**Product**
A movable palletizing cell: a collaborative robot arm takes cartons from a packing line and stacks them on two pallets.

**Who needs it and why**
- Small packing plants that buy from our catalogue, stack by hand today and have no room for a fenced robot.
- We build packaging machines and expect to sell 200 cells a year.

**Work**
- Arm payload 25 kg with the gripper; cartons up to 21 kg.
- Reference carton 410 × 266 × 273 mm, lifted from above because its sides touch its neighbours. Smaller cartons must hold too.
- Pallets up to 1,200 mm square and 134 mm high; stacks to 2.0 m, pallet included.
- 7 cartons a minute, each placed within ±5 mm.
- Cartons arrive 600 mm above the floor, anywhere across the line.

**Site**
- Floor space, with pallets and pick station: 3.3 × 3.9 m.
- At most 550 kg with the pick station. Moved by forklift, forks 160 × 60 mm, set 800 mm apart. The floor may be drilled.
- 230 V, 16 A, at most 3.5 kW. Air at 6 bar, 400 L/min.
- Carton dust and an occasional hose-down: arm to IP65.

**Safety and standards**
- No fence. People walk up to the pallets while the cell runs.
- Two-channel stop, PL d, category 3.
- Tool flange to ISO 9409-1-80-6-M8, so that customers can fit their own grippers.

**Cost and shop limits**
- Build cost under €30,000.
- No single casting or moulding tool above €25,000.
- Our mill can't take work taller than 600 mm standing on end.

# The design

**The farthest carton sets the arm**

The arm stands between the two pallets, so one arm serves both. Each pallet begins 390 mm from the arm's vertical axis. On a 1,200 mm pallet the farthest carton's middle is then 1,513 mm from that axis. The gripper's face hangs 407 mm below the wrist axis. The wrist must therefore work at 814 mm for the first layer and 2,407 mm for a 2.0 m stack.

I take links of 900 and 760 mm, which reach 1,660 mm. The wrist lies 155 mm to the side, so the links must cover 1,505 mm horizontally.

**Why the arm rides on a lift**

- With the seat fixed at 1,040 mm, the shoulder axis is at 1,370 mm. The first layer needs 1,604 mm of arm, but the top needs √(1,505² + 1,037²) = 1,828 mm.
- A fixed pedestal at the best middle height still needs 1,703 mm at both ends. Links of 1,740 mm, which keep a little bend in the elbow, would need about 820 N m at the shoulder: all that the joint is rated for.
- A lift of 650 mm brings the top layer down to 1,554 mm of arm.

The lift costs money and adds a crushing hazard, but it keeps the arm short and light.

**Five axes, three joint sizes**

Cartons stay level, so base, shoulder, elbow, wrist pitch and tool turn are enough. A sixth joint would add about 3.7 kg at full stretch. That is 60 N m more on a shoulder that already bears about 765.

Every joint is a cartridge, built and run in on the bench: frameless 48 V motor, strain-wave gear, crossed roller bearing, torque sensor, brake and boards. Base and shoulder share one size, wrist and tool another. The cost aim decides this, since three sets of parts serve five joints.

- **Shoulder:** the load takes 25 × 9.81 × 1.66 = 407 N m and the links about 358 by estimate. The motor's 6.8 N m through 160:1 gives 819 N m rated after losses, and 1,147 peak.
- **Elbow:** about 270 N m by estimate, against 586.
- **Base:** no weight to hold. Load, links and the geared rotor come to roughly 170 kg m², so the joint reaches 120°/s in about half a second at its rated torque and power.
- **Wrist:** 5 m/s² along the arm needs 25 × 5 × 0.54 = 68 N m, against 120.
- **Tool turn:** needs far less, and takes the wrist's cartridge to save a fourth size.

The upper arm stands 250 mm to the side of the forearm. Their tubes pass with about 99 mm between them, so the elbow can fold to 165°.

**Castings at the bends, tubes between**

One-piece links would need long cores and large patterns. In the arm I cast only the six bends and the foot, in A356, and span the two long links with turned 6061 tubes that are bonded and screwed on spigots. The €25,000 limit rules out dies for housings of this size, so they are sand-cast and milled at their openings. Each housing has an open corner through which link screws or the harness are reached. PC-ABS mouldings on rubber gaskets close these corners. Lip seals, O-rings and flange sealant close the joints.

**The lift stands in a pit**

The mast is 926 mm high. Take off 650 mm of travel and 22 mm at each end for a rubber buffer and its gap, and 232 mm is left for the sled. That lets the carriage rows stand 166 mm apart. At 800 N m each of the four carriages bears 800 / (2 × 0.166) = 2.4 kN. On the deck, 80 mm higher, the rows would be 86 mm apart and bear 4.7 kN. So the mast stands on a milled bed below the deck.

The column is a 160 mm aluminium extrusion round a 25 × 10 ball screw. It is 812 mm long, too tall to stand on our mill, so it lies down while its ends are faced square. The servo's 2.4 N m through a 2:1 belt lifts about 2.7 kN. Arm, column and carton weigh 1.3 kN. That weight puts 2.1 N m on the screw, whose own 5 N m brake holds it if the belt fails.

The lowered seat comes within 5 mm of the lid. A foam safety bumper lies flush there, in a tray that leaves 30 mm under the seat. With the cable duct's flange under the seat and its guide on the tray, only about 11 mm would be left between the flange and the guide's screws, and that can crush a finger. So the flange is let into the top of the seat's tail and the guide into the mast's cap, which gives 11 + 10 + 9 = 30 mm. Low down, switches limit the lift's speed.

**A gripper for any carton top**

Suction cups would have to be moved for each carton size. One foam pad of 366 × 252 mm needs no setting. At 60 kPa of vacuum its 38 live cells of 24 mm hold 38 × 452 mm² × 0.06 = 1,030 N, against 206 N of carton. Each cell draws through a 1.5 mm port, so each cell that a small carton leaves open leaks only some 15 L/min. The chamber is a sand casting, closed by a laser-cut plate.

**Base, pallets and pick station**

Without anchors, the cell's weight resists tipping with 430 × 9.81 × 0.33 = 1,390 N m, too close to the shoulder's 1,147 peak. Ballast would use up the mass limit, so tabs take floor anchors. The base is welded from steel plate and tube, with fork openings of 192 × 82 mm at 800 mm centres. Two rails locate the pallets, and each carries a safety scanner at its outer end.

The pick station has eight rollers: one has a motor and drives the others by belts. Two bent guides steer the carton into a lane with 1.5 mm to spare on each side. A bar stops it, and a sensor reports it.

**Cables and hose**

One cable runs to the foot and on through the hollow joints, from drive board to drive board. The wrist's 12 mm bore has no room for an 8 mm air tube beside the strands. Air and valve leads therefore run in a 34 mm hose outside the arm. The price is that base and tool may turn only half a turn each way.

**Assembly and service**

The base is welded, milled and coated first. Locators, mast and lift follow, then the column housing is lowered over mast and lift. The arm is built from foot to wrist, and its covers go on after the harness. Electrics sit on a back plate and are screwed on from the door's side. The lift's belt and hand winding are reached through a hatch.

**Check against the brief**

- 25 kg payload: not shown yet. Holding with the gripper plumb takes 765 of 819 N m at full stretch, but that 7% margin rests on an estimate for the links; their moment has to be worked out from the parts' weights. Quick moves draw on peak torque.
- 21 kg cartons: **missed** by about 0.6 kg. The gripper comes to 1.9 (body) + 1.0 (plate) + 0.7 (stem) + 1.0 (the rest) = 4.6 kg. The extra 10 N m bring the shoulder to about 775 N m by the same estimate, still under its 819, but the arm's 25 kg are passed until the gripper is lighter. Body and plate must lose 0.6 kg; how thin the body can be sand-cast, and whether both then stand 60 kPa, has to be worked out.
- Smaller cartons: to be tested, since the ports that they leave open leak; first the ejector's flow must be set against that leak. At a pallet's far corner their middles lie farther out, so they may have to be gripped off-centre.
- Pallets and 2.0 m stack: met for the reference carton, 1,604 mm of 1,660 at worst. The first layer's far places need the lift nearly down.
- 7 a minute: to be tested. The 2 kW supply can't feed all motors at full power, so the controller plans each move within its 42 A. The cycle time under that limit is still to be calculated.
- ±5 mm: to be tested. The lane lets the reference carton lie 1.5 mm off; in the same guides, 20 mm less width would let a carton lie 1.5 + 20/2 = 11.5 mm off. So the cell comes with a pair of guides for each carton size that the customer packs; only the reference carton's pair is drawn so far. Every pair leaves 1.5 mm on each side and is held by the same eight screws.
- Line height: met, 598 mm, trimmed at the feet. Cartons from anywhere across the line: to be tested; each pair of guides is bent for one carton size.
- Floor space: met, about 2.92 × 3.49 m.
- Mass: about 465 kg by estimate; to be weighed.
- Forks: met.
- Tool flange: met, with screws, recess and the standard 8 mm pin hole. Our stem's locating pin is pressed into the stem's own flange and slides into the arm's hole. A pin left in the arm would fill that hole, and a customer's gripper without a matching hole couldn't seat.
- Supply: rated 3.5 kW at 230 V; to be tested, as is air use.
- IP65: to be tested on the arm. The cabinet isn't ready for a hose-down: water can enter at its fan filters and round the column. Both places need shields, which aren't in the model yet.
- Working without a fence: **missed** as long as a carton can drop when the air fails. The rest of it: to be tested, with contact forces and stopping distances. The stop's PL d and category 3: not shown; the circuit must be checked fault by fault for the category, and the PL calculated from its parts' failure rates and fault detection. Scanners, paired contactors and a brake on every joint serve them.
- Cost: not costed. Shared cartridges, sand castings, stock tube and bought drives serve it. Tool prices aren't quoted either.
- Mill height: to be tested. The column and the welded mast, 944 mm high, must lie down while their ends are faced.
- Known weak spots: with no vacuum reservoir, a carton can drop if the air fails. An air tank behind a non-return valve must feed the ejector until the arm has set the carton down; its volume has to be worked out. Held level instead of plumb, the gripper takes shoulder and wrist about 10% over their rated torque. The controller must bar that pose under full load, a limit still to be set.

The model that follows still lacks the air tank, the lighter gripper and the shields against water. I hold back its release for all three.

design.py (build123d, millimetres) builds the pieces and their assembly, and ends with product, the parts list, where each made piece names the folder of its shop programs. Its other words: bodies: what moves as one, the first standing still; joins: how the copies of a body hold; joints: a tree, each at 0 in the pose drawn; stops: copies that meet at the end of a range; couples: gears, screws, belts and cables; cables: drawn only; order: each copy with the way it comes from, and how far; show: about six seconds of the product at work; beside: lies by the product; yearly: how many are made in a year; spec: the ratings, loads, sizes and flows of such a product; drives: what moves each axis; tools: tool points with their payload; unit: two parts of one bought reducer or screw. Part 1 of 6:

FILE: design.py
"""Collaborative palletizing cell: a five-axis 25 kg arm with a foam gripper, on a lifting column behind its control cabinet."""

import functools
import math
from collections import namedtuple
from types import SimpleNamespace as Sizes

from build123d import *


# ------------------------------------------------------------------ axes and links
SEAT, LIFT, OVERTRAVEL = 1040, 650, 2  # the arm's seat when lowered, the column's travel, and how far each buffer lies beyond it
SHOULDER_HEIGHT, UPPER_ARM, FOREARM = 330, 900, 760
ARM_OFFSET, WRIST_OFFSET, FLANGE_DROP = 250, 155, 130
BASE_TURN, UPPER_ARM_RISE, FOREARM_FALL, LINE_TURN = -3.5, 31, 47, 2
SEAM_GAP = 1  # between two links
PROUD = 18  # a joint's output face stands so far out of its housing

# ------------------------------------------------------------------ joint cartridges
# Depths are counted back from the output face. Screws are (thread, length, count, circle radius).
Screws = namedtuple("Screws", "d length count r")
# tube: the cable tube's outside and bore. strand: each of the bus's two supply wires, 6 and 2.5 mm2. bridge: the heat bridge's post (x, x), its sides (y, y), its tongue's tip and thickness.
# snap: the snap ring's width, its groove's depth and its section. retainer: the radii and the thickness of the front bearing's cover. core: each of the motor's three wires.
# wave: the strip and the free height of the washer that preloads the rotor's bearings. pole_pairs: of the motor, and of its code ring.
ARM_REAR = Sizes(name="Arm", ball=(35, 47, 7), seal=(45, 4), shaft_bore=28, tube=(25, 20), tube_ball=(25, 32, 4), v_ring=(4, 6), shield=9, brake_r=47, brake=19, brake_hub=9, brake_screws=Screws(3, 25, 3, 42.5), brake_torque=8,
                 rings=(19, 21, 28), pole_pairs=10, wave=(0.5, 1.6), pillar_r=52, pillars=(30, 10), board_r=(58, 58), board_holes=(11, 16), lead_r=51.5, lead=8, strand=4.8, socket=(16, 12, 9), socket_r=42, socket_amps=60, signal_x=14,
                 snap=(1.5, 0.55, 2.3), retainer=(21.5, 32, 3), retainer_screws=Screws(3, 12, 4, 28), hub_grip=0.04, core=3.4, motor_socket=(18, 8, 8), amps=40, wire=2.6, bridge=(-68, -58.6, -20, 15, -24, 7), bridge_screw=45)
WRIST_REAR = Sizes(name="Wrist", ball=(20, 27, 4), seal=(26, 3), shaft_bore=16, tube=(15, 12), tube_ball=(15, 21, 4), v_ring=(3, 4.5), shield=5, brake_r=25.5, brake=11, brake_hub=6.5, brake_screws=Screws(3, 16, 3, 21.5), brake_torque=1.5,
                   rings=(11.5, 13, 17.5), pole_pairs=7, wave=(0.3, 1.4), pillar_r=29, pillars=(22, 6), board_r=(33, 36), board_holes=(6.5, 9), lead_r=28, lead=4.4, strand=3, socket=(10, 8, 5.5), socket_r=25, socket_amps=30, signal_x=10.5,
                   snap=(1.2, 0.4, 1.75), retainer=(12.3, 20, 2), retainer_screws=Screws(3, 8, 4, 17), hub_grip=0.03, core=1.9, motor_socket=(10, 4.5, 5), amps=16, wire=1.2, bridge=(-41, -33.6, -10, 7, -13, 3.5), bridge_screw=30)
BOARD, ENCODER_GAP, HEAT_PAD, HEAT_PAD_GAP = 1.6, 3, 1.5, 1.3
SIGNAL_SOCKET, LEAD_SOCKET, BRAKE_SOCKET, SIGNAL_STRAND, BUS_CABLE, GAUGE_LEAD, GAUGE_HOLE, BRAKE_LEAD = (9, 5, 6), (8, 4, 4), (4, 4, 4), 4, 12, 1.5, 3.4, 2
LEAD_TURN, BRAKE_LEAD_TURN, LINK_TURN, FUSED_SOCKET = -150, 30, -35, (-14.5, 40)  # where the motor's lead, the brake's lead and the boards' link lie round the axis; the forearm's outlet on an arm board
PILOT_PLAY, CASE_PLAY, BEARING_GRIP, CROSS_GRIP, FLOAT_PLAY, GLUE_PLAY = 0.04, 0.16, 0.01, 0.02, 0.02, 0.06  # on the diameter
PILOT, LEAD_IN, GEAR_FLOOR, SHAFT_FLAT = 2, 0.5, 7, 0.6
NIP = 0.2  # the outer rings of a crossed bearing and of a rotor's front bearing stand so far out of their seats, more than their width's tolerance, so that the screws clamp the ring itself
WAVE_ROOM, SEAL_CLEAR = 1, 0.5  # a wave washer's fitted height; between a shaft seal's back and the snap ring
HUB_RISE = 8  # from the rotor shaft's end to the code rings' tracks
RUBBER_GRIP, SEAL_SQUEEZE, V_RING_STRETCH = 0.08, 0.5, 0.03  # on the diameter; likewise, a fifth of the gauge seal's wall; share of the diameter
PLUG_SQUEEZE = 1.5  # the last joint's bore plug, on the diameter


def cartridge(**sizes):
    """A joint's sizes, with the depths at which its parts lie."""
    j = Sizes(**sizes)
    bore, outside, width = j.cross
    j.inner_r, j.outer_r = bore / 2, outside / 2
    j.lip_r, j.seal_r = j.inner_r + min(4, j.shoulder), j.outer_r - j.shoulder
    j.clamp_top = j.case_screws.d + 1
    j.cross_end = j.cross_top + width
    j.flange_end = j.cross_end + j.flange
    j.sensor_end = j.cross_end + j.sensor
    j.cup_end = j.sensor_end + j.cup
    j.spline_top = j.cup_end - j.spline
    j.wall_end = j.cup_end + j.wall
    j.stator_top = j.wall_end + j.ledge
    j.stator_end = j.stator_top + j.stator
    j.case_end = j.stator_end + 2
    j.shield_end = j.case_end + j.rear.shield
    j.brake_end = j.shield_end + j.rear.brake
    j.sensor_board = j.shield_end + j.rear.pillars[0]
    j.drive_board = j.sensor_board + BOARD + j.rear.pillars[1]
    j.ring_end = j.sensor_board - ENCODER_GAP
    j.retainer_end = j.wall_end + NIP + j.rear.retainer[2]
    return j


# A motor gives its joint's rated torque up to 60% of the top speed, and its rated power from there on.
# Each screw circle holds its gear's peak torque by friction alone. Screws are class 12.9, and all are set with a sealing threadlocker.
# Flange sealant closes the arm's metal faces, in a shut bead outside their holes: each output flange under its link, each clamp ring on its bearing, the foot's sole, and the heads of the seat's screws.
# cross: the crossed bearing's recess for the torque sensor, its outside and its width; its bore is the sensor's rim_r.
LARGE = cartridge(name="Large", rear=ARM_REAR, gear=45, ratio=160, rated=819, peak=1147, speed=120, watts=1400, torque=6.8, cross=(140, 175, 16), cross_top=14, shoulder=6, flange=6, case_r=98.5, cord=2, mouth=36,
                  case_screws=Screws(5, 40, 18, 93), link_screws=Screws(8, 25, 12, 58), rim_screws=Screws(8, 30, 12, 58), hub_screws=Screws(12, 20, 8, 30), spline_screws=Screws(8, 45, 16, 70), shield_screws=Screws(3, 16, 4, 79),
                  floor=12, pilot_r=40, dowel=5, dowel_r=47, rim_sink=8.5, sensor=12, hub_r=39, rim_r=50, cup_r=57.5, cup=58.5, boss=8, spline_r=77.5, spline=26, wall=13, ledge=2, stator_r=76, stator=24, rotor_r=50, motor_r=82)
MEDIUM = cartridge(name="Medium", rear=ARM_REAR, gear=40, ratio=160, rated=586, peak=841, speed=120, watts=1000, torque=4.9, cross=(110, 145, 15), cross_top=14, shoulder=6, flange=6, case_r=84, cord=2, mouth=36,
                   case_screws=Screws(5, 40, 16, 78.5), link_screws=Screws(6, 20, 12, 47.5), rim_screws=Screws(6, 30, 12, 47.5), hub_screws=Screws(10, 20, 8, 26), spline_screws=Screws(6, 40, 16, 60), shield_screws=Screws(3, 16, 4, 68),
                   floor=10, pilot_r=35, dowel=4, dowel_r=40, rim_sink=7, sensor=10, hub_r=34, rim_r=42, cup_r=51, cup=53, boss=10, spline_r=67.5, spline=24, wall=13, ledge=2, stator_r=65, stator=26, rotor_r=39, motor_r=71.5)
SMALL = cartridge(name="Small", rear=WRIST_REAR, gear=25, ratio=120, rated=120, peak=217, speed=234, watts=400, torque=1.3, cross=(70, 90, 10), cross_top=10, shoulder=3, flange=9, case_r=52.5, cord=1.5, mouth=26,
                  case_screws=Screws(3, 35, 16, 49), link_screws=Screws(5, 14, 8, 30.5), rim_screws=Screws(5, 20, 8, 29.5), hub_screws=Screws(6, 12, 8, 15), spline_screws=Screws(4, 30, 16, 37.5), shield_screws=Screws(3, 10, 4, 40),
                  floor=6, pilot_r=23, dowel=3, dowel_r=34.5, rim_sink=5.5, sensor=7, hub_r=20, rim_r=25, cup_r=32, cup=37, boss=6, spline_r=42.5, spline=16, wall=9, ledge=1, stator_r=35, stator=18, rotor_r=20, motor_r=44.5)
LINK_DOWEL, DOWEL_SEAT, DOWEL_STEP = {"Large": 14, "Medium": 12, "Small": 10}, 6, 1  # a diamond pin clocks each link on its pilot: its length, how deep it sits in the flange, and how much thicker it is there
SPOKES, SPOKE_WIDTH = 4, 0.45  # the torque sensor's spokes, and their width in hub radii

# ------------------------------------------------------------------ cast housings and covers
# A barrel along X (radius, mouth) bends into a limb along Y (radius at its end, end). root, back, high: the limb's half widths at the bend.
# cut: where the cover's plane meets the barrel's underside and the limb's back. holds: its cartridge; takes: the output that it is screwed to.
Spigot = namedtuple("Spigot", "r length screw count at")
UPPER_SPIGOT, FORE_SPIGOT, BEND_SPIGOT = Spigot(76, 36, 5, 8, 18), Spigot(65, 94, 4, 6, 78), Spigot(57, 34, 4, 6, 18)
SPIGOT_WALL = 7
SHOULDER = Sizes(r=105, mouth=130, limb=105, end=250, root=105, back=105, high=105, fillet=16, corner=76, wall=5, cut=(50, 128), screws=7, holds=None, takes=LARGE, spigot=None)
ROOT = Sizes(r=105, mouth=ARM_OFFSET - SHOULDER.mouth - SEAM_GAP, limb=84, end=280, root=91, back=84, high=100, fillet=18, corner=84, wall=5, cut=(46, 125), screws=7, holds=LARGE, takes=None, spigot=UPPER_SPIGOT)
KNEE = Sizes(r=92, mouth=120, limb=73, end=212, root=76, back=80, high=82, fillet=30, corner=68, wall=4.5, cut=(22, 140), screws=9, holds=None, takes=MEDIUM, spigot=FORE_SPIGOT)
ELBOW = Sizes(r=92, mouth=ARM_OFFSET - KNEE.mouth - SEAM_GAP, limb=80, end=158, root=83, back=83, high=86, fillet=28, corner=74, wall=4.5, cut=(42, 105), screws=7, holds=MEDIUM, takes=None, spigot=UPPER_SPIGOT)
WRIST = Sizes(r=57, mouth=75, limb=58, end=84, root=58, back=58, high=58, fillet=10, corner=24, wall=4, cut=(52, 44), screws=4, holds=None, takes=SMALL, spigot=None)
BEND = Sizes(r=57, mouth=WRIST_OFFSET - WRIST.mouth - SEAM_GAP, limb=61, end=130, root=59, back=60, high=59, fillet=14, corner=46, wall=4, cut=(22, 68), screws=5, holds=SMALL, takes=None, spigot=BEND_SPIGOT)
HOUSINGS = {"Shoulder": SHOULDER, "Root": ROOT, "Elbow": ELBOW, "Forearm": KNEE, "Bend": BEND, "Wrist": WRIST}
Rim = namedtuple("Rim", "width thick inset screw length")
ARM_RIM, WRIST_RIM = Rim(16, 11, 10, 4, 10), Rim(11, 8, 6.5, 3, 8)
ZERO_MARKS, ZERO_MARK = {"Root": -40, "Elbow": 140}, 4  # a dimple beside the joint's seam: where it lies round the barrel, and its size
COVER_WALL, GASKET, GASKET_GAP, MOULD_DRAFT = 3, 1, 0.85, math.tan(math.radians(1))
COVER_LAND = 0.6  # a cover's rim ends in a land, not in a feather edge
GATE_PIN, GATE_CLEAR = 4, 5  # a cover is filled through a pin on its inside: across, and its middle's distance from the gasket
CAP_R, CAP_HEIGHT, CAP_EDGE, CAP_FLANGE, CAP_WALL, CAP_ROOT = 49.5, 83, 9, 3.5, 2.5, 1.5
FOOT_R, FOOT_LIP, FOOT_HOLLOW, FOOT_RIBS, FOOT_RIB = 126, 4, 88, 4, 12
FOOT_HEIGHT = SHOULDER_HEIGHT - SHOULDER.end - SEAM_GAP
FOOT_SCREWS, FOOT_INLET, INLET_SINK, INLET_BOSS, INLET_WALL = Screws(10, 25, 8, 100), 18, 5, (44, 37), 17
FOOT_PLUG = (30, 60)  # across its coupling nut, and long

# ------------------------------------------------------------------ tubes, rings, bands and hose
TUBE_LAND, UPPER_BORE, FORE_BORE = 38, 150, 112
UPPER_TUBE = UPPER_ARM - ROOT.end - ELBOW.end
RED_RING, COLLAR, FORE_TUBE_R = 8, 52, 70
FORE_TUBE = FOREARM - KNEE.end - RED_RING - COLLAR - BEND.end
TOOL_FLANGE, TOOL_RING, TOOL_RING_R = 14, 43, 57
GUIDE_BUTTONS, GUIDE_BUTTON_DEPTH = [(-14, 16), (14, 16)], 20  # on top of the wrist's cap
TOOL_SCREWS, TOOL_R, TOOL_PIN, TOOL_RECESS = Screws(8, 20, 6, 40), 50, 8, (50, 6)  # ISO 9409-1-80-6-M8
TOOL_PIN_HEAD, TOOL_PIN_HOLE = 6, 8  # how far the gripper's pin stands out of its flange, and how deep the arm's hole for it is
BAND, BAND_WIDTH, BAND_FLAT, EAR, EAR_HOLE, EAR_GAP = 1.5, 30, 2, 12, 7, 4
STANDOFF_WIDTH, STANDOFF_WALL, STANDOFF_LENGTH = 40, 3, 26
BANDS = {"Shoulder": SHOULDER.limb, "Root": ROOT.limb, "Elbow": ELBOW.limb, "Forearm": FORE_TUBE_R, "Bend": BEND.limb}
BAND_LEAN = 12  # the upper arm's holders lean away from the forearm
STANDOFFS = {"Low": 35, "Middle": 40, "Tall": 100}
HOSE, HOLDER_RISE, HOLDER_R, HOLDER_WIDTH = 34, 29, 27, 28

# ------------------------------------------------------------------ gripper
STEM, STEM_D, STEM_WALL, STEM_FLANGE, STEM_FLANGE_R, STEM_FOOT = 194, 46, 3, 10, 63, (110, 90, 6)
STEM_LEAD, STEM_LEAD_Z, STEM_LEAD_HOLE = 3.5, 50, 6  # the vacuum switch's lead leaves the stem toward the valve
GRIPPER, GRIPPER_CORNER, GRIPPER_EDGE, GRIPPER_WALL, PORT_PLATE, FOAM = (370, 256, 42), 16, 9, 4.5, 4, 20
PORTS, PORT_PITCH, PORT, GASKET_HOLE, FOAM_HOLE = (8, 5), (44, 48), 1.5, 12, 24
EJECTOR_X, AIR_Y, EXHAUST_Y = -128, 92, -62
VALVE_TURN, VALVE_REACH, VALVE_DROP, VALVE_STRIP, VALVE_SHEET, HOSE_REACH = 150, 114, 100, 36, 4, 85

# ------------------------------------------------------------------ base and locators
FRONT, SEAM, REAR, HALF, TOP = 870, 138, -430, 192, 1015
BASE_REAR, BASE_HALF, FRAME, DECK_PLATE, BAR = -655, 390, 100, 8, 8
DECK = FRAME + DECK_PLATE
FORK, FORK_X, FORK_GAP = (200, 90, 4), (-400, 400), 0.5  # the gap round a tube in its notch
BEAM, BEAM_WALL, BEAM_LENGTH, BUSH, BEAM_BUSH = 90, 4, 1300, 16, 180
BEAM_X = BASE_REAR - BEAM / 2
TAB, TAB_Y, ANCHOR = (82, 94, 14, 76), 236, 18
RAIL, RAIL_WALL, RAIL_START, RAIL_LENGTH = 80, 3, 330, 1290
RAIL_WINDOWS, RAIL_WINDOW, WINDOW_CORNER, CLAMP_Y = (410, 610, 810, 1010), (95, 50), 8, (400, 590)
RAIL_END, SHELF, GUARD, GUARD_SLOT = (80, 80, 14, 80), (80, 175, 6), (80, 115, 90), (34, 72, 42)
SLIT = (520, 825, 4)  # between side bar and deck: from x, to x, height
PALLET_STOP, PALLET_STOPS, PALLET_SENSOR_Y = (40, 72), (840, 1240), 1040
LEVELLERS = [(x, y) for x in (-580, 230) for y in (-330, 330)]

# ------------------------------------------------------------------ lift
# The lift stands in a pit in the base, on one milled face: mast and screw are square to it, and the rails are long enough for a wide carriage spread.
PIT, BED, BED_PLATE, BED_SKIM, BED_HALF, BED_FACE = (-282, 78, 159), 28, 25, 2, 186, (-275, 68, 153)  # from x, to x, half width; the face's height, the plate, and how deep the face is milled
COLUMN, COLUMN_WALL, COLUMN_FOOT, COLUMN_PORT, SEAT_PLATE, SEAT_R = 160, 10, 208, 65, 20, 130
COLUMN_CORNER = 32  # solid metal in each corner of the extrusion
TAIL, DUCT_X, DUCT, DUCT_FLANGE, DUCT_SCREWS = (-328, 80), -290, (45, 3, 740), (70, 10), Screws(5, 20, 4, 30)
DUCT_GUIDE, DUCT_PLAY, DUCT_HOLE, GUIDE_SCREWS = (78, 6, 50.5, 18), 0.6, 53, Screws(5, 16, 3, 32)  # the guide's flange and its sleeve, each across and long
GUIDE_SINK = (81, 7)  # the guide's recess in the mast's cap: its screws' heads stay under the tray's floor, so that a finger has room under the seat
MAT, MAT_HALF, MAT_LEAD, TRAY = 25, 80, (-322, -58), (-345, 142)  # the mat is sunk flush in a tray under the lid: the tray's rear end and half width
TRAY_FLOOR = TOP - MAT
MAST, MAST_FRONT, MAST_FOOT, MAST_CAP = (100, 250, 10), -135, 18, 16  # its front: the rails' seats
RAIL_SEAT, SEAT_CUTTER = 2, 20  # how deep the seats are milled into the tube, and with what
MAST_BOTTOM, MAST_TOP = BED + MAST_FOOT, TRAY_FLOOR - 2 - MAST_CAP
MAST_SOLE, MAST_SCREWS = (-272, -84, 150), [*((-110, y) for y in (-135, 0, 135)), *((-254, y) for y in (-120, -40, 40, 120))]
GUIDE_Y, GUIDE, GUIDE_PITCH, CARRIAGE, CARRIAGE_Z = 95, (23, 22, 922), 60, (48, 40, 84), (102, 268)  # profile rail, size 25
GUIDE_FOOT = MAST_BOTTOM + 2
# A pair of buffers gives 1.3 mm under the column's weight and 7 under the drive's peak; for 8 mm beyond either end nothing hard meets.
BUFFER, BUFFERS = (40, 20), [(-106, -45), (-106, 45)]
SLED_WIDTH, SLED_THICK, SPINE = 240, 15, (141, 25)  # the spine stands between the carriages: wide, high
SLED_FOOT, SLED_HEAD = MAST_BOTTOM + BUFFER[1] + OVERTRAVEL, MAST_TOP - BUFFER[1] - OVERTRAVEL - LIFT
SLED_SCREWS, SLED_SINK, SLED_DOWELS = [(y, z) for y in (-58, 58) for z in (241, 263, 285)], 13, [(-34, 263), (34, 263)]
SLED_DOWEL, SLED_PIN = (10, 30), Sizes(length=20, shank=12, seat=12)
CREEP, SLOW = 120, 330  # below these heights of the lift, a switch sees the sled
SWITCH_Z, SWITCH_SCREWS, SWITCH_REACH = (SLED_FOOT + CREEP, SLED_FOOT + SLOW, SLED_HEAD + LIFT - 30), [(0, -19), (0, 19)], 10
NUT_PLATE, LEAD, SCREW_D, SCREW_TOP = 12, 10, 25, 920
DRIVE_Z, DRIVE_PLATE, MOTOR_Y, MOTOR_SHAFT, BELT = 124, 12, 134, 40, (15, 3)
MOTOR_LENGTH, HAND_WIND = 165, (10, 14)  # the hexagon on the motor's rear shaft end: across flats, long
DRIVE_TOP = DRIVE_Z + DRIVE_PLATE
BELT_Z = DRIVE_TOP - MOTOR_SHAFT + 1.5  # the belt passes under its pulleys when it is changed
DRIVE_POSTS = [(x, y) for x in (-52, 52) for y in (-100, 100)]
PULLEYS, PULLEY_BORES, PULLEY_KEYS, PULLEY_HIGH = (35, 17.5), (17, 19), (5, 6), 26  # 44 and 22 teeth, 5 mm pitch; DIN 6885 keys
KEY_LENGTH, KEY_Z, BELT_SET = 22, BELT_Z + 0.5, (-5, 2)  # the motor slides so far in to take the belt, and out to tension it
BRAKE_SEAT, BRAKE_FLAT, BRAKE_TOP = 22, 10.2, 32  # the screw's own brake: its hub's bore and flat, and its top over the drive plate
CHAIN, CHAIN_AT, CHAIN_BRACKET, CHAIN_EYE, CHAIN_SPIGOT = 30, (-395, 155, 620), 10, 27, 38.6  # the round energy chain, and where its fixed end hangs
BLOCK = (-334, -132, 62, SEAT - SEAT_PLATE, 1077)

# ------------------------------------------------------------------ cabinet and column housing
SHEET, SHEET_BEND, FLANGE = 2, 2, 32
CORNER, LID_EDGE, LID_DROP, SLOPE_X, SLOPE, PANEL = 45, 14, 27, 514, 30, 3
PANEL_LENGTH = (FRONT - SLOPE_X) / math.cos(math.radians(SLOPE))
PANEL_STUDS = [(x, y) for x in (245, 315) for y in (-172, 172)]
SCREEN, SCREEN_X, BUTTON_X, BUTTON_Y, CUP_X, CUP_Y, CUP_R, CUP_DEPTH = (228, 320), 120, 265, (-127, -42, 42, 127), 348, 88, 51, 22
DEVICE, DEVICE_HOLE = 22, 22.5
DOME_X, DOME_Y, LID_BUTTON_X, LID_BUTTON_Y = 392, 95, 450, 115
VENT, VENT_HOLE, SIDE_VENT, END_VENT = 146, 120, (252, 907), 215
DOORS = {"Door": (220, 740, 170, 780), "Hatch": (-340, 60, 135, 500)}  # x and z of the openings in the far side, for the electrics and for the lift
COLUMN_GAP = 4  # round the column in its tray, and round the seat in the lid: too narrow for a finger
RELEASE_SWITCHES = {"Selector": (400, 880), "Release switch": (455, 880)}  # x, z in the cabinet's far side
CABINET_SCREWS, HOUSING_SCREWS = [[(x, y) for x in xs for y in (-172, 172)] for xs in ((185,), (100, -100))]
FAR_FLANGES = (-280, -75), (75, SEAM - 15)  # from x, to x: they pass the chain's bracket and the lift's drive as the hood comes down
FLOOR_ANGLE, ANGLE_HOLE = (50, 30, 3, 240), 35  # behind the housing and inside the cabinet's end, where a driver comes straight down
FRONT_SCREWS, REAR_SCREWS = [[(x - ANGLE_HOLE, -CUP_Y), (x - ANGLE_HOLE, CUP_Y)] for x in (FRONT - SHEET, REAR)]
LID_SCREWS = [(x, y) for x in (-210, -160) for y in (-25, 25)]
INLETS = {"mains": (-150, 170), "near locator": (-150, 220), "far locator": (-150, 270), "rollers": (-150, 320), "air": (80, 390), "air switch": (-60, 390)}  # y, z in the rear wall
REGULATOR, REGULATOR_SCREWS = (0, 290), [(-36, 0), (36, 0)]  # outside on the rear wall
BACK_PLATE, BACK_Y, DIN_Z, DIN_X = (210, 750, 790), -150, 700, (230, 730)
BACK_SCREWS = [(x, BACK_Y + 22) for x in (240, 520, 720)]
UNITS = {"Robot controller": (385, 290, 280, 200, 110), "Arm supply": (640, 340, 127, 295, 41), "Bus chopper": (470, 520, 60, 120, 45), "Lift drive": (275, 520, 55, 160, 170), "Brake resistor": (370, 520, 40, 160, 22),
         "Release supply": (655, 573, 140, 90, 70)}  # x, z, width, height, depth
UNIT_EAR = 14
DIN_UNITS = {"Terminal block": ((275,), 50, 60, 48), "Breaker": ((322,), 36, 85, 70), "Logic supply": ((364,), 40, 125, 113), "Bus fuse": ((406,), 36, 85, 70), "Contactor": ((450, 498), 45, 80, 90),
             "Safety controller": ((560,), 68, 100, 115), "IO module": ((646,), 96, 100, 70), "Bus terminal": ((705,), 16, 60, 48)}

# ------------------------------------------------------------------ roller stand, pallets and cartons
STAND, PICK, LEG, LEG_Z, STAND_TUBE, STAND_BRACE = (1000, 650), (654, 236), (80, 40, 2), (45, 490), 40, 35  # PICK: the waiting carton's middle, from the stand's near entry corner
SIDE_RAIL, ROLLER, ROLLERS, ROLLER_PITCH, ROLLER_Z = (30, 86), 60, 8, 95, 568
RAIL_SCREWS = (-380, 0, 380)
ROLLER_HEAD, GROOVES, ROLLER_BELT, AXLE, AXLE_IN = 21.5, (42, 52), (6, 2), 10, 10  # the belts' root radius, and their places from the near side; how far an axle enters its rail
ROLLER_BELT_LENGTH = 316  # ISO 9982 PJ, on the standard 43 mm roller head; shorter than its way round two heads, so that it grips
AXLE_PLAY = 1.5  # an axle's end play between the rails
END_STOP, STOP_PLAY, STOP_SCREWS, STOP_SCREW_Z, CARTON_SENSOR_Z = (40, 30), 1, (10, 30), 600, 607
LANE_BAR, LANE_PLAY, LANE_START, LANE_FOOT, LANE_BEND, LANE_SCREWS = (8, 15), 1.5, 500, 60, 12, (10, 30)  # the two guides: their bar, the room on each side of a carton, where they run parallel
ROLLER_CARD, CARD_X, CARD_SCREWS = (50, 36, 22), 200, (-19, 19)
PALLET, PALLET_AT, CARTON, CARTON_AT, HELD_CARTON = (1165, 134), (-5, 974), (418, 272, 344), (-326, -1494), (410, 266)

# ------------------------------------------------------------------ threads
PITCH = {3: 0.5, 4: 0.7, 5: 0.8, 6: 1, 8: 1.25, 10: 1.5, 12: 1.75, 16: 2, 22: 1.5}
CLEAR = {3: 3.4, 4: 4.5, 5: 5.5, 6: 6.6, 8: 9, 10: 11, 12: 13.5}
HEAD = {3: 5.5, 4: 7, 5: 8.5, 6: 10, 8: 13, 10: 16, 12: 18}
KEY = {3: 2.5, 4: 3, 5: 4, 6: 5, 8: 6, 10: 8, 12: 10}
WeldNut = namedtuple("WeldNut", "flats high hole pilot")
WELD_NUTS = {4: WeldNut(9, 3, 6, 0.5), 8: WeldNut(14, 5.6, 10.5, 0.9), 16: WeldNut(24, 11.2, 18.8, 1.8)}  # DIN 929
CLINCH_HOLE, DRILL_POINT = 5.4, 140
EDGE_BREAK, HAND_HOLE = 0.3, 120  # cut edges that a hand meets are broken, also in openings that measure more than this round their rim
DIAMOND_LAND, DIAMOND_GRIP = 0.3, 0.012  # a diamond pin's lands, in diameters, and its shank's oversize

X, Y, Z = Vector(1, 0, 0), Vector(0, 1, 0), Vector(0, 0, 1)
LOW, HIGH = (Align.CENTER, Align.CENTER, Align.MIN), (Align.CENTER, Align.CENTER, Align.MAX)


# ================================================================== sketches and features
def polar(r, angle):
    return (r * math.cos(math.radians(angle)), r * math.sin(math.radians(angle)))


def circle_of(r, count, start=0):
    return [polar(r, start + 360 * k / count) for k in range(count)]


def pattern(screws, start=0):
    return circle_of(screws.r, screws.count, start)


def corners(w, h, x=0, y=0):
    return [(x + a * w / 2, y + b * h / 2) for a, b in ((-1, -1), (1, -1), (1, 1), (-1, 1))]


def spanning(x0, x1, half):
    return corners(x1 - x0, 2 * half, (x0 + x1) / 2)


def grid(counts, pitches, x=0):
    return [(x + (i - (counts[0] - 1) / 2) * pitches[0], (k - (counts[1] - 1) / 2) * pitches[1]) for i in range(counts[0]) for k in range(counts[1])]


def top(z):
    return Plane.XY.offset(z)


def under(z):
    """A face that looks down; y is mirrored on it."""
    return Plane((0, 0, z), x_dir=X, z_dir=-Z)


def mirrored(spots):
    return [(x, -y) for x, y in spots]


def shape(points, plane=Plane.XY):
    """A sketch through (x, y) or (x, y, corner radius)."""
    with BuildSketch(plane) as sketch:
        with BuildLine():
            if any(len(p) > 2 for p in points):
                FilletPolyline(*(p[:2] for p in points), radius=[p[2] if len(p) > 2 else 0 for p in points], close=True)
            else:
                Polyline(*points, close=True)
        make_face()
    return sketch.sketch


def broken(outline, size=LEAD_IN):
    """A turned outline (r, z), anticlockwise, with a lead-in on each square outside corner."""
    out = []
    for k, point in enumerate(outline):
        here, before, after = Vector(point), Vector(outline[k - 1]), Vector(outline[(k + 1) % len(outline)])
        a, b = here - before, after - here
        if a.normalized().cross(b.normalized()).Z > 0.99 and point[0] > 0 and min(a.length, b.length) > 2.5 * size:
            out += [tuple(here - a.normalized() * size)[:2], tuple(here + b.normalized() * size)[:2]]
        else:
            out.append(point)
    return out


def stepped(outside, inside=()):
    """The outline of a round piece from its steps (r, from depth, to depth), each list from the top down."""
    points = [(r, -t) for r, *ends in outside for t in ends][::-1] + [(r, -t) for r, *ends in inside or [(0, outside[0][1], outside[-1][2])] for t in ends]
    return [p for k, p in enumerate(points) if p != points[k - 1]]


def spin(outline, mode=Mode.ADD, at=Plane.XY):
    revolve(shape(outline, Plane(at.origin, x_dir=at.x_dir, z_dir=-at.y_dir)), Axis(at.origin, at.z_dir), mode=mode)


def slab(x0, x1, y0, y1, z0, z1, mode=Mode.ADD):
    add(Solid.make_box(x1 - x0, y1 - y0, z1 - z0, Plane((x0, y0, z0))), mode=mode)


Holes = namedtuple("Holes", "face spots d depth kind blind sink fine point", defaults=("drill", False, None, None, DRILL_POINT))  # kind: drill, tap or ream; sink: a counterbore (d, depth) or a countersink (d,); fine: a fine thread's pitch; point: the drill's angle


def pitch_of(holes):
    return holes.fine or PITCH[holes.d]


def drilled(holes):
    """The drill's diameter, and the depth to which it is full."""
    core = {"drill": holes.d, "ream": holes.d - 0.2}.get(holes.kind) or round(holes.d - pitch_of(holes) + 1e-6, 1)
    return core, holes.depth + holes.blind * ({"drill": 0, "ream": 1}[holes.kind] if holes.kind != "tap" else 2 * pitch_of(holes))


def drill(*all_holes):
    """Cuts hole patterns in the piece that is being built."""
    tools = []
    for holes in all_holes:
        r, (core, deep) = holes.d / 2, drilled(holes)
        mouth = [(r, 0)] if not holes.sink else [(holes.sink[0] / 2, 0), (holes.sink[0] / 2, -holes.sink[1]), (r, -holes.sink[1])] if len(holes.sink) > 1 else [(holes.sink[0] / 2, 0), (r, r - holes.sink[0] / 2)]
        tip = [(core / 2, -holes.depth), (core / 2, -deep)] * (holes.kind != "drill") + [(0, -deep - core / 2 / math.tan(math.radians(holes.point / 2)))] if holes.blind else [(0, -holes.depth)]
        side = Face(Wire.make_polygon([(x, 0, z) for x, z in [(0, 0), *mouth, (r, -holes.depth), *tip]]))
        tools += [Solid.revolve(side, 360, Axis.Z).moved(holes.face.location * Pos(*spot)) for spot in holes.spots]
    add(tools, mode=Mode.SUBTRACT, clean=False)


def radial(r, z, count, at=Plane.XY, start=0):
    """Faces that look outward, evenly round the axis."""
    return [Plane(at.from_local_coords((*polar(r, a), z)), x_dir=at.z_dir, z_dir=at.from_local_coords((*polar(1, a), 0)) - at.origin) for a in (start + 360 * k / count for k in range(count))]


def noted(built, **notes):
    """The piece, with what its drawing notes for the shop: turned outline, holes, seats or stock section."""
    piece = built.part
    piece.notes = Sizes(**{"holes": [], **notes})
    return piece


def turned(outline, *holes, lead_in=LEAD_IN, flats=()):
    """A round piece with its hole patterns, and flats (x, from depth, to depth)."""
    outline = broken(outline, lead_in) if lead_in else outline
    with BuildPart() as part:
        spin(outline)
        for x, start, end in flats:
            slab(x, x + 5, -x, x, -end, -start, Mode.SUBTRACT)
        if holes:
            drill(*holes)
    return noted(part, outline=outline, holes=holes, flats=flats)


def ring(inner, outer, start, end, lead_in=LEAD_IN):
    return turned(stepped([(outer, start, end)], [(inner, start, end)]), lead_in=lead_in)


def sawn(section, length, *holes):
    """A length of stock along z, from 0."""
    with BuildPart() as part:
        with BuildSketch():
            if section["type"] == "box":
                RectangleRounded(section["w"], section["h"], section["r"])
                RectangleRounded(section["w"] - 2 * section["wall"], section["h"] - 2 * section["wall"], section["r"] - section["wall"], mode=Mode.SUBTRACT)
            elif section["type"] == "tube":
                Circle(section["d"] / 2)
                Circle(section["d"] / 2 - section["wall"], mode=Mode.SUBTRACT)
            elif section["type"] == "rect":
                Rectangle(section["w"], section["h"])
            elif section["type"] == "angle":
                w, h, t = section["w"], section["h"], section["wall"]
                Polygon((0, 0), (w, 0), (w, t), (t, t), (t, h), (0, h), align=None)
            else:
                Polygon(*section["outline"], align=None)
                for void in section["holes"]:
                    Polygon(*void, align=None, mode=Mode.SUBTRACT)
        extrude(amount=length)
        if holes:
            drill(*holes)
    return noted(part, section=section, length=length, holes=holes)


def box_tube(w, h, wall):
    return {"type": "box", "w": w, "h": h, "wall": wall, "r": 1.5 * wall}


def round_tube(d, wall):
    return {"type": "tube", "d": d, "wall": wall}


def plate(outline, thick, cut=(), holes=()):
    """A flat piece on z = 0: cut holes are (x, y, d) or outlines; the others are machined."""
    with BuildPart() as part:
        with BuildSketch() as flat:
            add(shape(outline) if isinstance(outline, list) else outline)
            for hole in cut:
                if isinstance(hole, list):
                    add(shape(hole), mode=Mode.SUBTRACT)
                else:
                    with Locations(hole[:2]):
                        Circle(hole[2] / 2, mode=Mode.SUBTRACT)
        extrude(amount=thick)
        if holes:
            drill(*holes)
    return noted(part, flat=flat.sketch, thick=thick, holes=holes)


def dressed(piece, edges, bevel=None):
    """The piece with these cut edges broken, and with a bevel taken off an opening; its notes keep it as it is cut."""
    with BuildPart() as part:
        add(piece.solid().chamfer(EDGE_BREAK, None, edges), clean=False)
        if bevel:
            add(bevel, mode=Mode.SUBTRACT, clean=False)
    return noted(part, **vars(piece.notes), as_cut=piece)


def rear_edges(wall):
    return wall.edges().filter_by(Axis.Z).group_by(Axis.X)[0]


def doorway_edges(wall):
    return [edge for face in wall.faces().filter_by(Axis.Y) for wire in face.inner_wires() if wire.length > 4 * VENT_HOLE for edge in wire.edges()]


def rims(piece, axis=Axis.Z):
    """The edges round a piece's two end faces, and round the openings in them that a hand gets into."""
    faces = piece.faces().filter_by(axis).sort_by(axis)
    return [edge for face in (faces[0], faces[-1]) for wire in face.wires() if wire.length > HAND_HOLE for edge in wire.edges()]


def rounded(points, r):
    return [(*p, r) for p in points]


def sized(spots, d):
    return [(*p, d) for p in spots]


def folded(path, plane, t=SHEET, r=SHEET_BEND):
    """The section of sheet that is bent square at each corner of its outer side; the path turns left."""
    ways = [(Vector(b) - Vector(a)).normalized() for a, b in zip(path, path[1:])]
    left = [Vector(-w.Y, w.X) * t for w in ways]
    inner = [tuple(Vector(p) + s)[:2] for p, s in zip(path, [left[0], *(a + b for a, b in zip(left, left[1:])), left[-1]])]
    return shape([path[0], *rounded(path[1:-1], r + t), path[-1], inner[-1], *rounded(inner[-2:0:-1], r), inner[0]], plane)


def across_x(x):
    """Looks along +x, with y upward in its sketch."""
    return Plane((x, 0, 0), x_dir=-Z, z_dir=X)


def across_y(y):
    """Looks along +y, with x upward in its sketch."""
    return Plane((0, y, 0), x_dir=Z, z_dir=Y)


# ================================================================== standard parts
def make_screw(d, length, kind="cap"):
    """ISO 4762 cap, ISO 7380 button, ISO 10642 countersunk or ISO 4026 set screw."""
    r, tip = d / 2, [(0, -length), (0.38 * d, -length), (d / 2, 0.12 * d - length)]
    head = {"cap": [(r, 0), (HEAD[d] / 2, 0), (HEAD[d] / 2, 0.9 * d), (HEAD[d] / 2 - 0.1 * d, d), (0, d)], "button": [(r, 0), (0.95 * d, 0), (0.95 * d, 0.1 * d), (0.75 * d, 0.36 * d), (0.42 * d, 0.55 * d), (0, 0.55 * d)],
            "flat": [(r, -0.62 * d), (1.12 * d, 0), (0, 0)], "set": [(r, 0), (0, 0)]}[kind]
    with BuildPart() as part:
        spin(tip + head)
        with BuildSketch(top(head[-1][1])):
            RegularPolygon(KEY[d] / 2 * {"cap": 1, "set": 0.66}.get(kind, 0.8), 6, major_radius=False)
        extrude(amount=-(0.55 if kind == "cap" else 0.35) * d, mode=Mode.SUBTRACT)
    return part.part


def make_nut(d, flats, thick):
    with BuildPart() as part:
        with BuildSketch():
            RegularPolygon(flats / 2, 6, major_radius=False)
            Circle(d / 2, mode=Mode.SUBTRACT)
        extrude(amount=thick)
    return part.part


def make_weld_nut(d):
    """Its pilot, below z = 0, centres it in the wall's hole."""
    nut = WELD_NUTS[d]
    with BuildPart() as part:
        add(make_nut(d, nut.flats, nut.high))
        spin(stepped([(nut.hole / 2 - 0.02, 0, nut.pilot)], [(d / 2, 0, nut.pilot)]))
    return part.part


def make_clinch_nut():
    """M4; its shank, below z = 0, is pressed into the sheet."""
    return turned(stepped([(3.95, -2, 0), (CLINCH_HOLE / 2, 0, 0.9)], [(2, -2, 0.9)]), lead_in=0)


def make_washer(d):
    """ISO 7089."""
    return ring(d / 2 + 0.15, d, -d / 5, 0, lead_in=0)


def make_dowel(d, length):
    return turned(stepped([(d / 2, -length, 0)]), lead_in=0.4)


def make_diamond_pin(d, length, shank_d, shank):
    """A locating pin on z = 0. Its shank is pressed into a blind hole, and the piece that it locates covers the shank's shoulder, so it can't come out.
    Its smaller head bears on two lands, toward +y and -y, and is free along x."""
    r, land, grip_r = d / 2, DIAMOND_LAND * d / 2, (shank_d + DIAMOND_GRIP) / 2
    flank = [(0.8 * r, 0), (land, math.sqrt(r * r - land * land)), (land, d), (d, d), (d, 0)]
    with BuildPart() as part:
        add(revolved([(0, 0), (grip_r - 0.05, 0), (grip_r, 0.4), (grip_r, shank), (r, shank), (r, length - 0.4), (r - 0.4, length), (0, length)], Plane.XY))
        with BuildSketch(top(shank)):
            Polygon(*flank[::-1], align=None)
            mirror(about=Plane.XZ)
            mirror(about=Plane.YZ)
        extrude(amount=length - shank, mode=Mode.SUBTRACT)
    return part.part


def pillar_hole(length, d=3):
    return Holes(top(length), [(0, 0)], d, min(length - 1, 2.5 * d))


def make_pillar(length, d=3, flats=5.5, stud=5):
    """A hexagon spacer on z = 0, with a stud below and a tapped hole on top."""
    with BuildPart() as part:
        with BuildSketch():
            RegularPolygon(flats / 2, 6, major_radius=False)
        extrude(amount=length)
        Cylinder(d / 2, stud, align=HIGH)
        drill(pillar_hole(length, d))
    return part.part


def make_stud():
    """A clinch stud, M4 x 12, with its head flush at z = 0 and a serrated neck in the sheet."""
    return turned(stepped([(2, -12, -PANEL), (2.045, -PANEL, 0)]), lead_in=0)


# ================================================================== joint cartridge
def dowel_turn(j):
    return 90 / j.link_screws.count


def dowel_spot(j):
    return [polar(j.dowel_r, dowel_turn(j))]


def make_link_dowel(j):
    return make_diamond_pin(j.dowel, LINK_DOWEL[j.name], j.dowel + DOWEL_STEP, DOWEL_SEAT)


def link_spots(j):
    return pattern(j.link_screws, 180 / j.link_screws.count)


def rim_spots(j):
    return pattern(j.rim_screws)


def hub_spots(j):
    return pattern(j.hub_screws, 180 / j.hub_screws.count)


def make_sleeve(bore, seat, length, grip=RUBBER_GRIP):
    """Rubber round a lead, pushed into its hole."""
    return ring(bore / 2, (seat + grip) / 2, 0, length, lead_in=0)


def gauge_lead_r(j):
    return j.hub_r - 4


def make_output_flange(j):
    """Lies flat on the crossed bearing's inner ring and centres in its bore; it carries the lip seal's track and the next link."""
    end, (tube, bore) = j.cross_end - PILOT, j.rear.tube
    outline = stepped([(j.pilot_r - PILOT_PLAY / 2, -3, 0), (j.lip_r, 0, j.cross_top), (j.rim_r + CROSS_GRIP / 2, j.cross_top, end)], [(bore / 2, -3, 0), (tube / 2, 0, end)])
    link, rim = j.link_screws, j.rim_screws
    return turned(outline, Holes(top(0), link_spots(j), link.d, j.cross_top, "tap"), Holes(top(0), rim_spots(j), CLEAR[rim.d], j.cross_top, sink=(HEAD[rim.d] + 1, j.rim_sink)),
                  Holes(top(0), dowel_spot(j), j.dowel + DOWEL_STEP, DOWEL_SEAT, "ream", True), Holes(top(3), [(-gauge_lead_r(j), 0)], GAUGE_HOLE, end + 3))


def make_gauge_seal():
    """Grips the gauges' lead and closes its hole, so that the gear keeps its grease."""
    return make_sleeve(GAUGE_LEAD, GAUGE_HOLE, 10, SEAL_SQUEEZE)


def make_bore_plug():
    """Grips the gauges' lead and closes the last joint's cable tube, so that no water gets in from the tool's side."""
    return make_sleeve(GAUGE_LEAD, WRIST_REAR.tube[1], 10, PLUG_SQUEEZE)


def make_clamp_ring(j):
    """Holds the crossed bearing's outer ring and the lip seal."""
    screws = j.case_screws
    outline = stepped([(j.case_r, j.clamp_top, j.cross_top)], [(j.seal_r, j.clamp_top, j.cross_top - 2), (j.seal_r - 1.5, j.cross_top - 2, j.cross_top)])
    return turned(outline, Holes(top(-j.clamp_top), pattern(screws), CLEAR[screws.d], j.cross_top - j.clamp_top))


def o_ring_groove(j):
    """Root radius, and the depths of the groove's two flanks."""
    return j.outer_r - 0.8 * j.cord, j.flange_end + 7, j.flange_end + 7 + 1.4 * j.cord


def make_gear_case(j):
    """Seats the crossed bearing above and the rigid ring below, and pilots in the housing."""
    floor, end, body = j.spline_top - GEAR_FLOOR, j.spline_top + PILOT, j.outer_r - CASE_PLAY / 2
    (root, a, b), start = o_ring_groove(j), j.cross_top + NIP
    outline = stepped([(j.case_r, start, j.flange_end), (body, j.flange_end, a), (root, a, b), (body, b, end)],
                      [(j.outer_r - CROSS_GRIP / 2, start, j.cross_end), (j.seal_r, j.cross_end, floor), (j.cup_r + 1.5, floor, j.spline_top), (j.spline_r, j.spline_top, end)])
    return turned(outline, Holes(top(-start), pattern(j.case_screws), CLEAR[j.case_screws.d], j.flange_end - start), Holes(under(-j.spline_top), pattern(j.spline_screws), CLEAR[j.spline_screws.d], GEAR_FLOOR), lead_in=0.4)


def make_torque_sensor(j):
    """A steel disc whose four spokes bend with the joint's torque. Its rim is bolted flat on the crossed bearing's inner ring, and clamps nothing; the tilting moment goes from that ring straight into the flange."""
    bore, middle, width, start = j.rear.tube[0] / 2 + 0.5, (j.hub_r + j.rim_r) / 2, j.rim_r - j.hub_r - 0.5, j.cross_end - PILOT
    outline = broken(stepped([(j.inner_r - PILOT_PLAY / 2, start, j.sensor_end), (bore + 2 - PILOT_PLAY / 2, j.sensor_end, j.sensor_end + PILOT)], [(j.rim_r, start, j.cross_end), (bore, j.cross_end, j.sensor_end + PILOT)]))
    span = 360 / SPOKES - math.degrees((SPOKE_WIDTH * j.hub_r + width) / middle)
    slots = Sizes(r=middle, width=width, span=span, starts=[360 * (k + 0.5) / SPOKES - span / 2 for k in range(SPOKES)], top=-j.cross_end, bottom=-j.sensor_end)
    holes = Holes(top(-start), rim_spots(j), j.rim_screws.d, j.sensor_end - start, "tap"), Holes(top(-j.cross_end), hub_spots(j), j.hub_screws.d, j.sensor, "tap")
    with BuildPart() as part:
        spin(outline)
        with BuildSketch(top(slots.top)):
            for start in slots.starts:
                SlotArc(Edge.make_circle(middle, start_angle=start, end_angle=start + span), width)
        extrude(amount=-j.sensor, mode=Mode.SUBTRACT)
        drill(*holes)
    return noted(part, outline=outline, holes=holes, slots=slots, thick=j.sensor)


def make_gauge_ring(j):
    """Two strain gauge bridges on one foil, bonded across the spokes."""
    with BuildPart() as part:
        with BuildSketch(top(-j.cross_end)):
            Circle(j.hub_r + 0.8)
            with PolarLocations(0, SPOKES):
                Rectangle(j.rim_r - 1.5, 0.4 * j.hub_r, align=(Align.MIN, Align.CENTER))
            Circle(j.hub_screws.r + j.hub_screws.d / 2 + 0.5, mode=Mode.SUBTRACT)
            with PolarLocations(gauge_lead_r(j), 1, 180):
                Rectangle(8, 4)
        extrude(amount=0.6)
    return part.part


def make_crossed_ring(j, outer):
    """The inner ring is the wide kind, with mounting holes, and a recess that centres the torque sensor."""
    if outer:
        return make_bearing_ring(j.cross, j.cross_top, True)
    seat = j.cross_end - PILOT
    outline = stepped(raceway(j.cross, j.cross_top, False), [(j.rim_r, j.cross_top, seat), (j.inner_r, seat, j.cross_end)])
    return turned(outline, Holes(top(-j.cross_top), rim_spots(j), CLEAR[j.rim_screws.d], seat - j.cross_top), lead_in=0.3)

def raceway(sizes, start, outer):
    """Where a bearing's (bore, outside, width) rings meet; the rolling parts are a bead on the inner ring, in the outer ring's raceway."""
    bore, outside, width = sizes
    side = 0.05 if outer else -0.05
    split, bead, a, b = (bore + outside) / 4 + side, (outside - bore) / 12, start + width / 3 - side, start + 2 * width / 3 + side
    return [(split, start, a), (split + bead, a, b), (split, b, start + width)]


def make_bearing_ring(sizes, start, outer):
    (bore, outside, width), race = sizes, raceway(sizes, start, outer)
    return turned(stepped([(outside / 2, start, start + width)], race) if outer else stepped(race, [(bore / 2, start, start + width)]), lead_in=0.3)


def make_lip_seal(inner, outer, start, width):
    end = start + width
    return turned([(inner, -end + 1), (inner + 1, -end + 1), (inner + 1, -start - 1.5), (outer - 1, -start - 1.5), (outer - 1, -end), (outer, -end), (outer, -start), (inner + 0.6, -start), (inner, -start - 1.5)], lead_in=0)


def make_output_seal(j):
    return make_lip_seal(j.lip_r, j.seal_r, j.clamp_top, j.cross_top - 2 - j.clamp_top)


def make_shaft_seal(back):
    """z = 0 on its back; its open side faces the gear's grease."""
    return make_lip_seal(back.ball[0] / 2, back.seal[0] / 2, 0, back.seal[1])


def make_v_ring(back):
    """A V-ring, stretched on the cable tube; its lip runs on the rotor shaft's end at z = 0, and keeps the gear's grease out of the bore."""
    (section, w), r, tip = back.v_ring, back.tube[0] * (1 - V_RING_STRETCH) / 2, back.shaft_bore / 2 + 0.6
    return turned([(r, w / 3), (r + 0.8, w / 3), (tip - 0.2, 0), (tip + 0.2, 0), (r + 1.3, w / 2), (r + section, w / 2), (r + section, w), (r, w)], lead_in=0)


def make_o_ring(j):
    with BuildPart() as part:
        Torus(o_ring_groove(j)[0] + j.cord / 2, j.cord / 2)
    return part.part


def make_flexspline(j):
    boss, bore = j.sensor_end + j.boss, j.rear.tube[0] / 2 + 2.5
    outline = stepped([(j.hub_r, j.sensor_end, j.sensor_end + 3), (j.cup_r, j.sensor_end + 3, j.cup_end)], [(bore, j.sensor_end, boss), (j.hub_r, boss, j.sensor_end + 4.5), (j.cup_r - 1, j.sensor_end + 4.5, j.cup_end)])
    return turned(outline, Holes(top(-j.sensor_end), hub_spots(j), CLEAR[j.hub_screws.d], j.boss))


def make_circular_spline(j):
    screws = j.spline_screws
    return turned(stepped([(j.spline_r - PILOT_PLAY / 2, j.spline_top, j.cup_end)], [(j.cup_r + 0.1, j.spline_top, j.cup_end)]), Holes(top(-j.spline_top), pattern(screws), CLEAR[screws.d], j.spline))


def hub_bore(back):
    """The bore of what is bonded on the rotor shaft's two ends."""
    return back.ball[0] / 2 - 0.5


def flatted_hub(back, outside):
    """A hub from its outer steps, with a flat in its bore."""
    r, start, end = hub_bore(back), outside[0][1], outside[-1][2]
    with BuildPart() as part:
        spin(broken(stepped(outside), 0.3))
        with BuildSketch(top(-start)):
            Circle(r)
            split(bisect_by=Plane.YZ.offset(r - SHAFT_FLAT), keep=Keep.BOTTOM)
        extrude(amount=start - end, mode=Mode.SUBTRACT)
    return part.part


def make_wave_generator(j):
    return flatted_hub(j.rear, [(j.cup_r - 1.1, j.spline_top + 3, j.cup_end - 1)])


def ball_depths(j):
    """Where the rotor's two ball bearings begin."""
    return j.wall_end + NIP - j.rear.ball[2], j.case_end - 1


def seal_depth(j):
    """Where the shaft seal's back lies on its shoulder."""
    return ball_depths(j)[0] - j.rear.snap[0] - SEAL_CLEAR


def retainer_heads(j):
    """The depth at which the heads of the retainer's screws bear."""
    return j.retainer_end - j.rear.retainer_screws.length


def make_retainer(back):
    """Clamps the front bearing's outer ring against its shoulder. With the snap ring it takes the wave generator's thrust both ways, 510 N at most."""
    (inner, outer, thick), screws = back.retainer, back.retainer_screws
    with BuildSketch() as outline:
        Circle(outer)
    return plate(outline.sketch, thick, [(0, 0, 2 * inner)], [Holes(top(thick), pattern(screws, 45), screws.d, thick, "tap")])


def make_snap_ring(back):
    """A plain snap ring for a shaft, in front of the front bearing's inner ring at z = 0."""
    (width, deep, section), r = back.snap, back.ball[0] / 2
    with BuildPart() as part:
        add(ring(r - deep, r - deep + section, -width, 0, lead_in=0))
        slab(0, 2 * r, -1, 1, 0, width, Mode.SUBTRACT)
    return part.part


def make_motor_case(j):
    """Seats the rigid ring, the shaft seal, the front bearing and the stator."""
    seal, ball, start = j.rear.seal[0], (j.rear.ball[1] - BEARING_GRIP) / 2, j.cup_end - PILOT
    lip, front = seal_depth(j), ball_depths(j)[0]
    outline = stepped([(j.motor_r, start, j.case_end)], [(j.spline_r, start, j.cup_end), (j.cup_r + 1, j.cup_end, j.cup_end + 1), (seal / 2, j.cup_end + 1, lip), (j.rear.ball[1] / 2 - 1.5, lip, front), (ball, front, j.wall_end),
                                                         (j.stator_r - 1.5, j.wall_end, j.stator_top), (j.stator_r, j.stator_top, j.case_end)])
    blind = j.spline_screws.r > j.stator_r
    return turned(outline, Holes(top(-j.cup_end), pattern(j.spline_screws), j.spline_screws.d, j.wall - blind, "tap", blind), Holes(under(-j.case_end), pattern(j.shield_screws, 45), 3, 8, "tap", True),
                  Holes(top(-j.cup_end - 1), pattern(j.rear.retainer_screws, 45), CLEAR[3], j.wall - 1, sink=(6, retainer_heads(j) - j.cup_end - 1)), lead_in=0.4)


def make_stator(j):
    return ring(j.rotor_r + 0.5, j.stator_r - GLUE_PLAY / 2, j.stator_top, j.stator_end)


def make_rotor(j):
    return ring(j.rear.ball[0] / 2 + 1.5 + GLUE_PLAY / 2, j.rotor_r, j.stator_top + 2, j.stator_end - 3)


def make_rotor_shaft(j):
    """Hollow; from the front it carries wave generator, seal, snap ring, bearing, rotor, bearing, brake disc and encoder hub."""
    r, (front, rear), (width, deep, _) = j.rear.ball[0] / 2, ball_depths(j), j.rear.snap
    hub, seat, start, end, groove, shoulder = hub_bore(j.rear) - GLUE_PLAY / 2, r + BEARING_GRIP / 2, j.spline_top + 3, j.ring_end - HUB_RISE, front - width - 0.1, front + j.rear.ball[2]
    outside = [(hub, start, j.cup_end - 1), (seat, j.cup_end - 1, groove), (r - deep, groove, front), (seat, front, shoulder), (r + 1.5, shoulder, j.stator_end - 3), (r + 3, j.stator_end - 3, rear - 2), (r + 1.5, rear - 2, rear),
               (seat, rear, j.shield_end), (hub, j.shield_end, end)]
    return turned(stepped(outside, [(j.rear.shaft_bore / 2, start, end)]), lead_in=0.3, flats=[(hub - SHAFT_FLAT, start, j.cup_end - 1), (hub - SHAFT_FLAT, j.shield_end, end)])


def make_end_shield(j):
    """The rear bearing floats in it, on a wave washer; it carries the brake, the boards and their heat bridge."""
    back, floor = j.rear, ball_depths(j)[1] + j.rear.ball[2] + WAVE_ROOM
    ball, thick = (back.ball[1] + FLOAT_PLAY) / 2, back.shield + 1.5
    outline = stepped([(j.stator_r - PILOT_PLAY / 2, j.case_end - 1.5, j.case_end), (j.motor_r, j.case_end, j.shield_end)], [(ball, j.case_end - 1.5, floor), (back.ball[1] / 2 - 2, floor, j.shield_end)])
    face = under(-j.shield_end)
    return turned(outline, Holes(face, pattern(j.shield_screws, 45), CLEAR[3], thick), Holes(face, pattern(back.brake_screws, 60) + circle_of(back.pillar_r, 3) + bridge_spots(back), 3, thick, "tap"),
                  Holes(face, [polar(back.lead_r, -LEAD_TURN)], back.lead + 2, thick), lead_in=0.4)


def make_wave_washer(back):
    """Four waves, drawn free about z = 0; it presses on the rear bearing's outer ring."""
    outer, inner = back.ball[1] / 2 - 0.2, (back.ball[0] + back.ball[1]) / 4 + 0.2
    sheet, free = back.wave
    r, rise = (outer + inner) / 2, (free - sheet) / 2
    with BuildPart() as part:
        with BuildSketch(Plane.XZ):
            with BuildLine():
                for side in (-1, 1):
                    Spline([(k * r / 2, rise * (-1) ** k + side * sheet / 2) for k in range(-3, 4)], tangents=[(1, 0), (1, 0)])
                    Line((1.5 * side * r, -rise - sheet / 2), (1.5 * side * r, -rise + sheet / 2))
            make_face()
        extrude(amount=outer + 1, both=True)
        add(ring(inner, outer, -free, free, lead_in=0), mode=Mode.INTERSECT)
    return part.part


def make_brake(back):
    """The spring-applied brake's magnet and plates; z = 0 on the end shield."""
    hub, screws = back.ball[0] / 2 + 3, back.brake_screws
    return turned(stepped([(back.brake_r, 0, back.brake)], [(hub, 0, 2), (screws.r - 3, 2, 5), (hub, 5, back.brake)]), Holes(top(0), pattern(screws, 60), CLEAR[3], back.brake))


def make_brake_disc(back):
    r = back.ball[0] / 2
    return flatted_hub(back, [(r + 2.5, 0.3, 2.3), (back.brake_screws.r - 3.5, 2.3, 4.7), (r + 2.5, 4.7, back.brake_hub)])


def make_encoder_hub(back):
    """Of the shaft's own steel, so that its press fit is the same hot and cold. It carries the motor's code ring, and the bearing that centres the cable tube's free end; z = 0 is the rings' track."""
    shaft, (_, outside, width), seat = hub_bore(back) - (GLUE_PLAY + back.hub_grip) / 2, back.tube_ball, back.rings[1] - GLUE_PLAY / 2
    start, flange, bearing = back.brake_hub + 0.5 - back.brake - HUB_RISE, 0.5 - HUB_RISE, -3 - width
    return turned(stepped([(back.ball[0] / 2 + 2.5, start, flange), (seat + 2, flange, -5), (seat, -5, -3)],
                          [(shaft, start, -HUB_RISE), (back.shaft_bore / 2 + 0.3, -HUB_RISE, flange), (outside / 2 - 1, flange, bearing), ((outside - BEARING_GRIP) / 2, bearing, -3)]), lead_in=0.3)


def make_motor_encoder(back):
    """A magnetic ring; z = 0 is its track."""
    return ring(*back.rings[1:], -5, 0, lead_in=0.3)


def make_output_encoder(back):
    tube, bore = back.tube
    return turned(stepped([(back.rings[0], -2.5, 0)], [(tube / 2, -2.5, -0.5), (bore / 2, -0.5, 0)]), lead_in=0.3)


def make_cable_tube(j):
    """Turns with the output, and brings its angle back to the boards; ground outside for its seat, its bearing and its code ring."""
    tube, bore = j.rear.tube
    return sawn(round_tube(tube - PILOT_PLAY, (tube - PILOT_PLAY - bore) / 2), j.ring_end - 0.5)


def make_board(back, drive):
    """The drive board or the sensor board."""
    with BuildPart() as part:
        with BuildSketch():
            Circle(back.board_r[drive])
            for x, y, d in board_holes(back, drive) + [pin for pins in power_pins(back).values() for pin in pins] * drive:
                with Locations((x, y)):
                    Circle(d / 2, mode=Mode.SUBTRACT)
        extrude(amount=BOARD)
    return part.part


def board_holes(back, drive):
    return [(0, 0, 2 * back.board_holes[drive]), *sized(circle_of(back.pillar_r, 3), 3.2)]


def brake_socket_spot(back):
    return polar(back.brake_screws.r, -BRAKE_LEAD_TURN)


def power_pins(back):
    """Holes in the drive board: for the bus's two sockets, the motor's, and on an arm board the forearm's fused outlet."""
    middle, along = Vector(polar(back.lead_r, -LEAD_TURN)), Vector(polar(back.motor_socket[0] / 3, -LEAD_TURN - 90))
    bus = lambda size, x, y: [(x + side * size.socket[0] / 3.2, y, size.wire) for side in (-1, 1)]
    return {"inner": bus(back, 0, back.socket_r), "outer": bus(back, 0, -back.socket_r), "motor": sized([tuple(middle + along * k)[:2] for k in (1, 0, -1)], back.wire),
            "fused": bus(WRIST_REAR, *FUSED_SOCKET) * (back is ARM_REAR)}


def link_spot(back):
    return polar(back.lead_r - 1, LINK_TURN)


def gauge_socket_x(back):
    return back.tube[1] / 2 + 7.5


def guide_socket_spot():
    return polar(WRIST_REAR.board_r[1] - 7, -42)


def make_socket(w, deep, high):
    """A keyed socket with its plug in it; the plug's shell is clipped on its crimped contacts once the lead is threaded."""
    with BuildPart() as part:
        Box(w, deep, high, align=LOW)
        slab(w / 2 - 1, w / 2, -1, 1, 1, high, Mode.SUBTRACT)
    return part.part


def bridge_spots(back):
    x0, _, y0, y1, *_ = back.bridge
    return [(x0 + 4, y0 + 5), (x0 + 4, y1 - 5)]


def bridge_height(back):
    return sum(back.pillars) + BOARD - HEAT_PAD_GAP


def make_heat_bridge(back):
    """A slice of extrusion: its post stands on the end shield at y = 0, and its tongue reaches under the drive board's half bridges."""
    (x0, x1, y0, y1, tip, thick), high = back.bridge, bridge_height(back)
    section = {"type": "polygon", "outline": [(x0, 0), (x1, 0), (x1, high - thick), (tip, high - thick), (tip, high), (x0, high)], "holes": []}
    return sawn(section, y1 - y0, Holes(across_y(high), [(y1 - y, x) for x, y in bridge_spots(back)], CLEAR[3], high, sink=(6, 3)))


def make_heat_pad(back):
    """Soft and insulating, between the heat bridge and the drive board."""
    _, x1, y0, y1, tip, _ = back.bridge
    with BuildPart() as part:
        slab(x1 + 4, tip, y0, y1, 0, HEAT_PAD)
    return part.part


# ================================================================== cast housings and their covers
def mix(a, b, t):
    return [p + (q - p) * t for p, q in zip(a, b)]
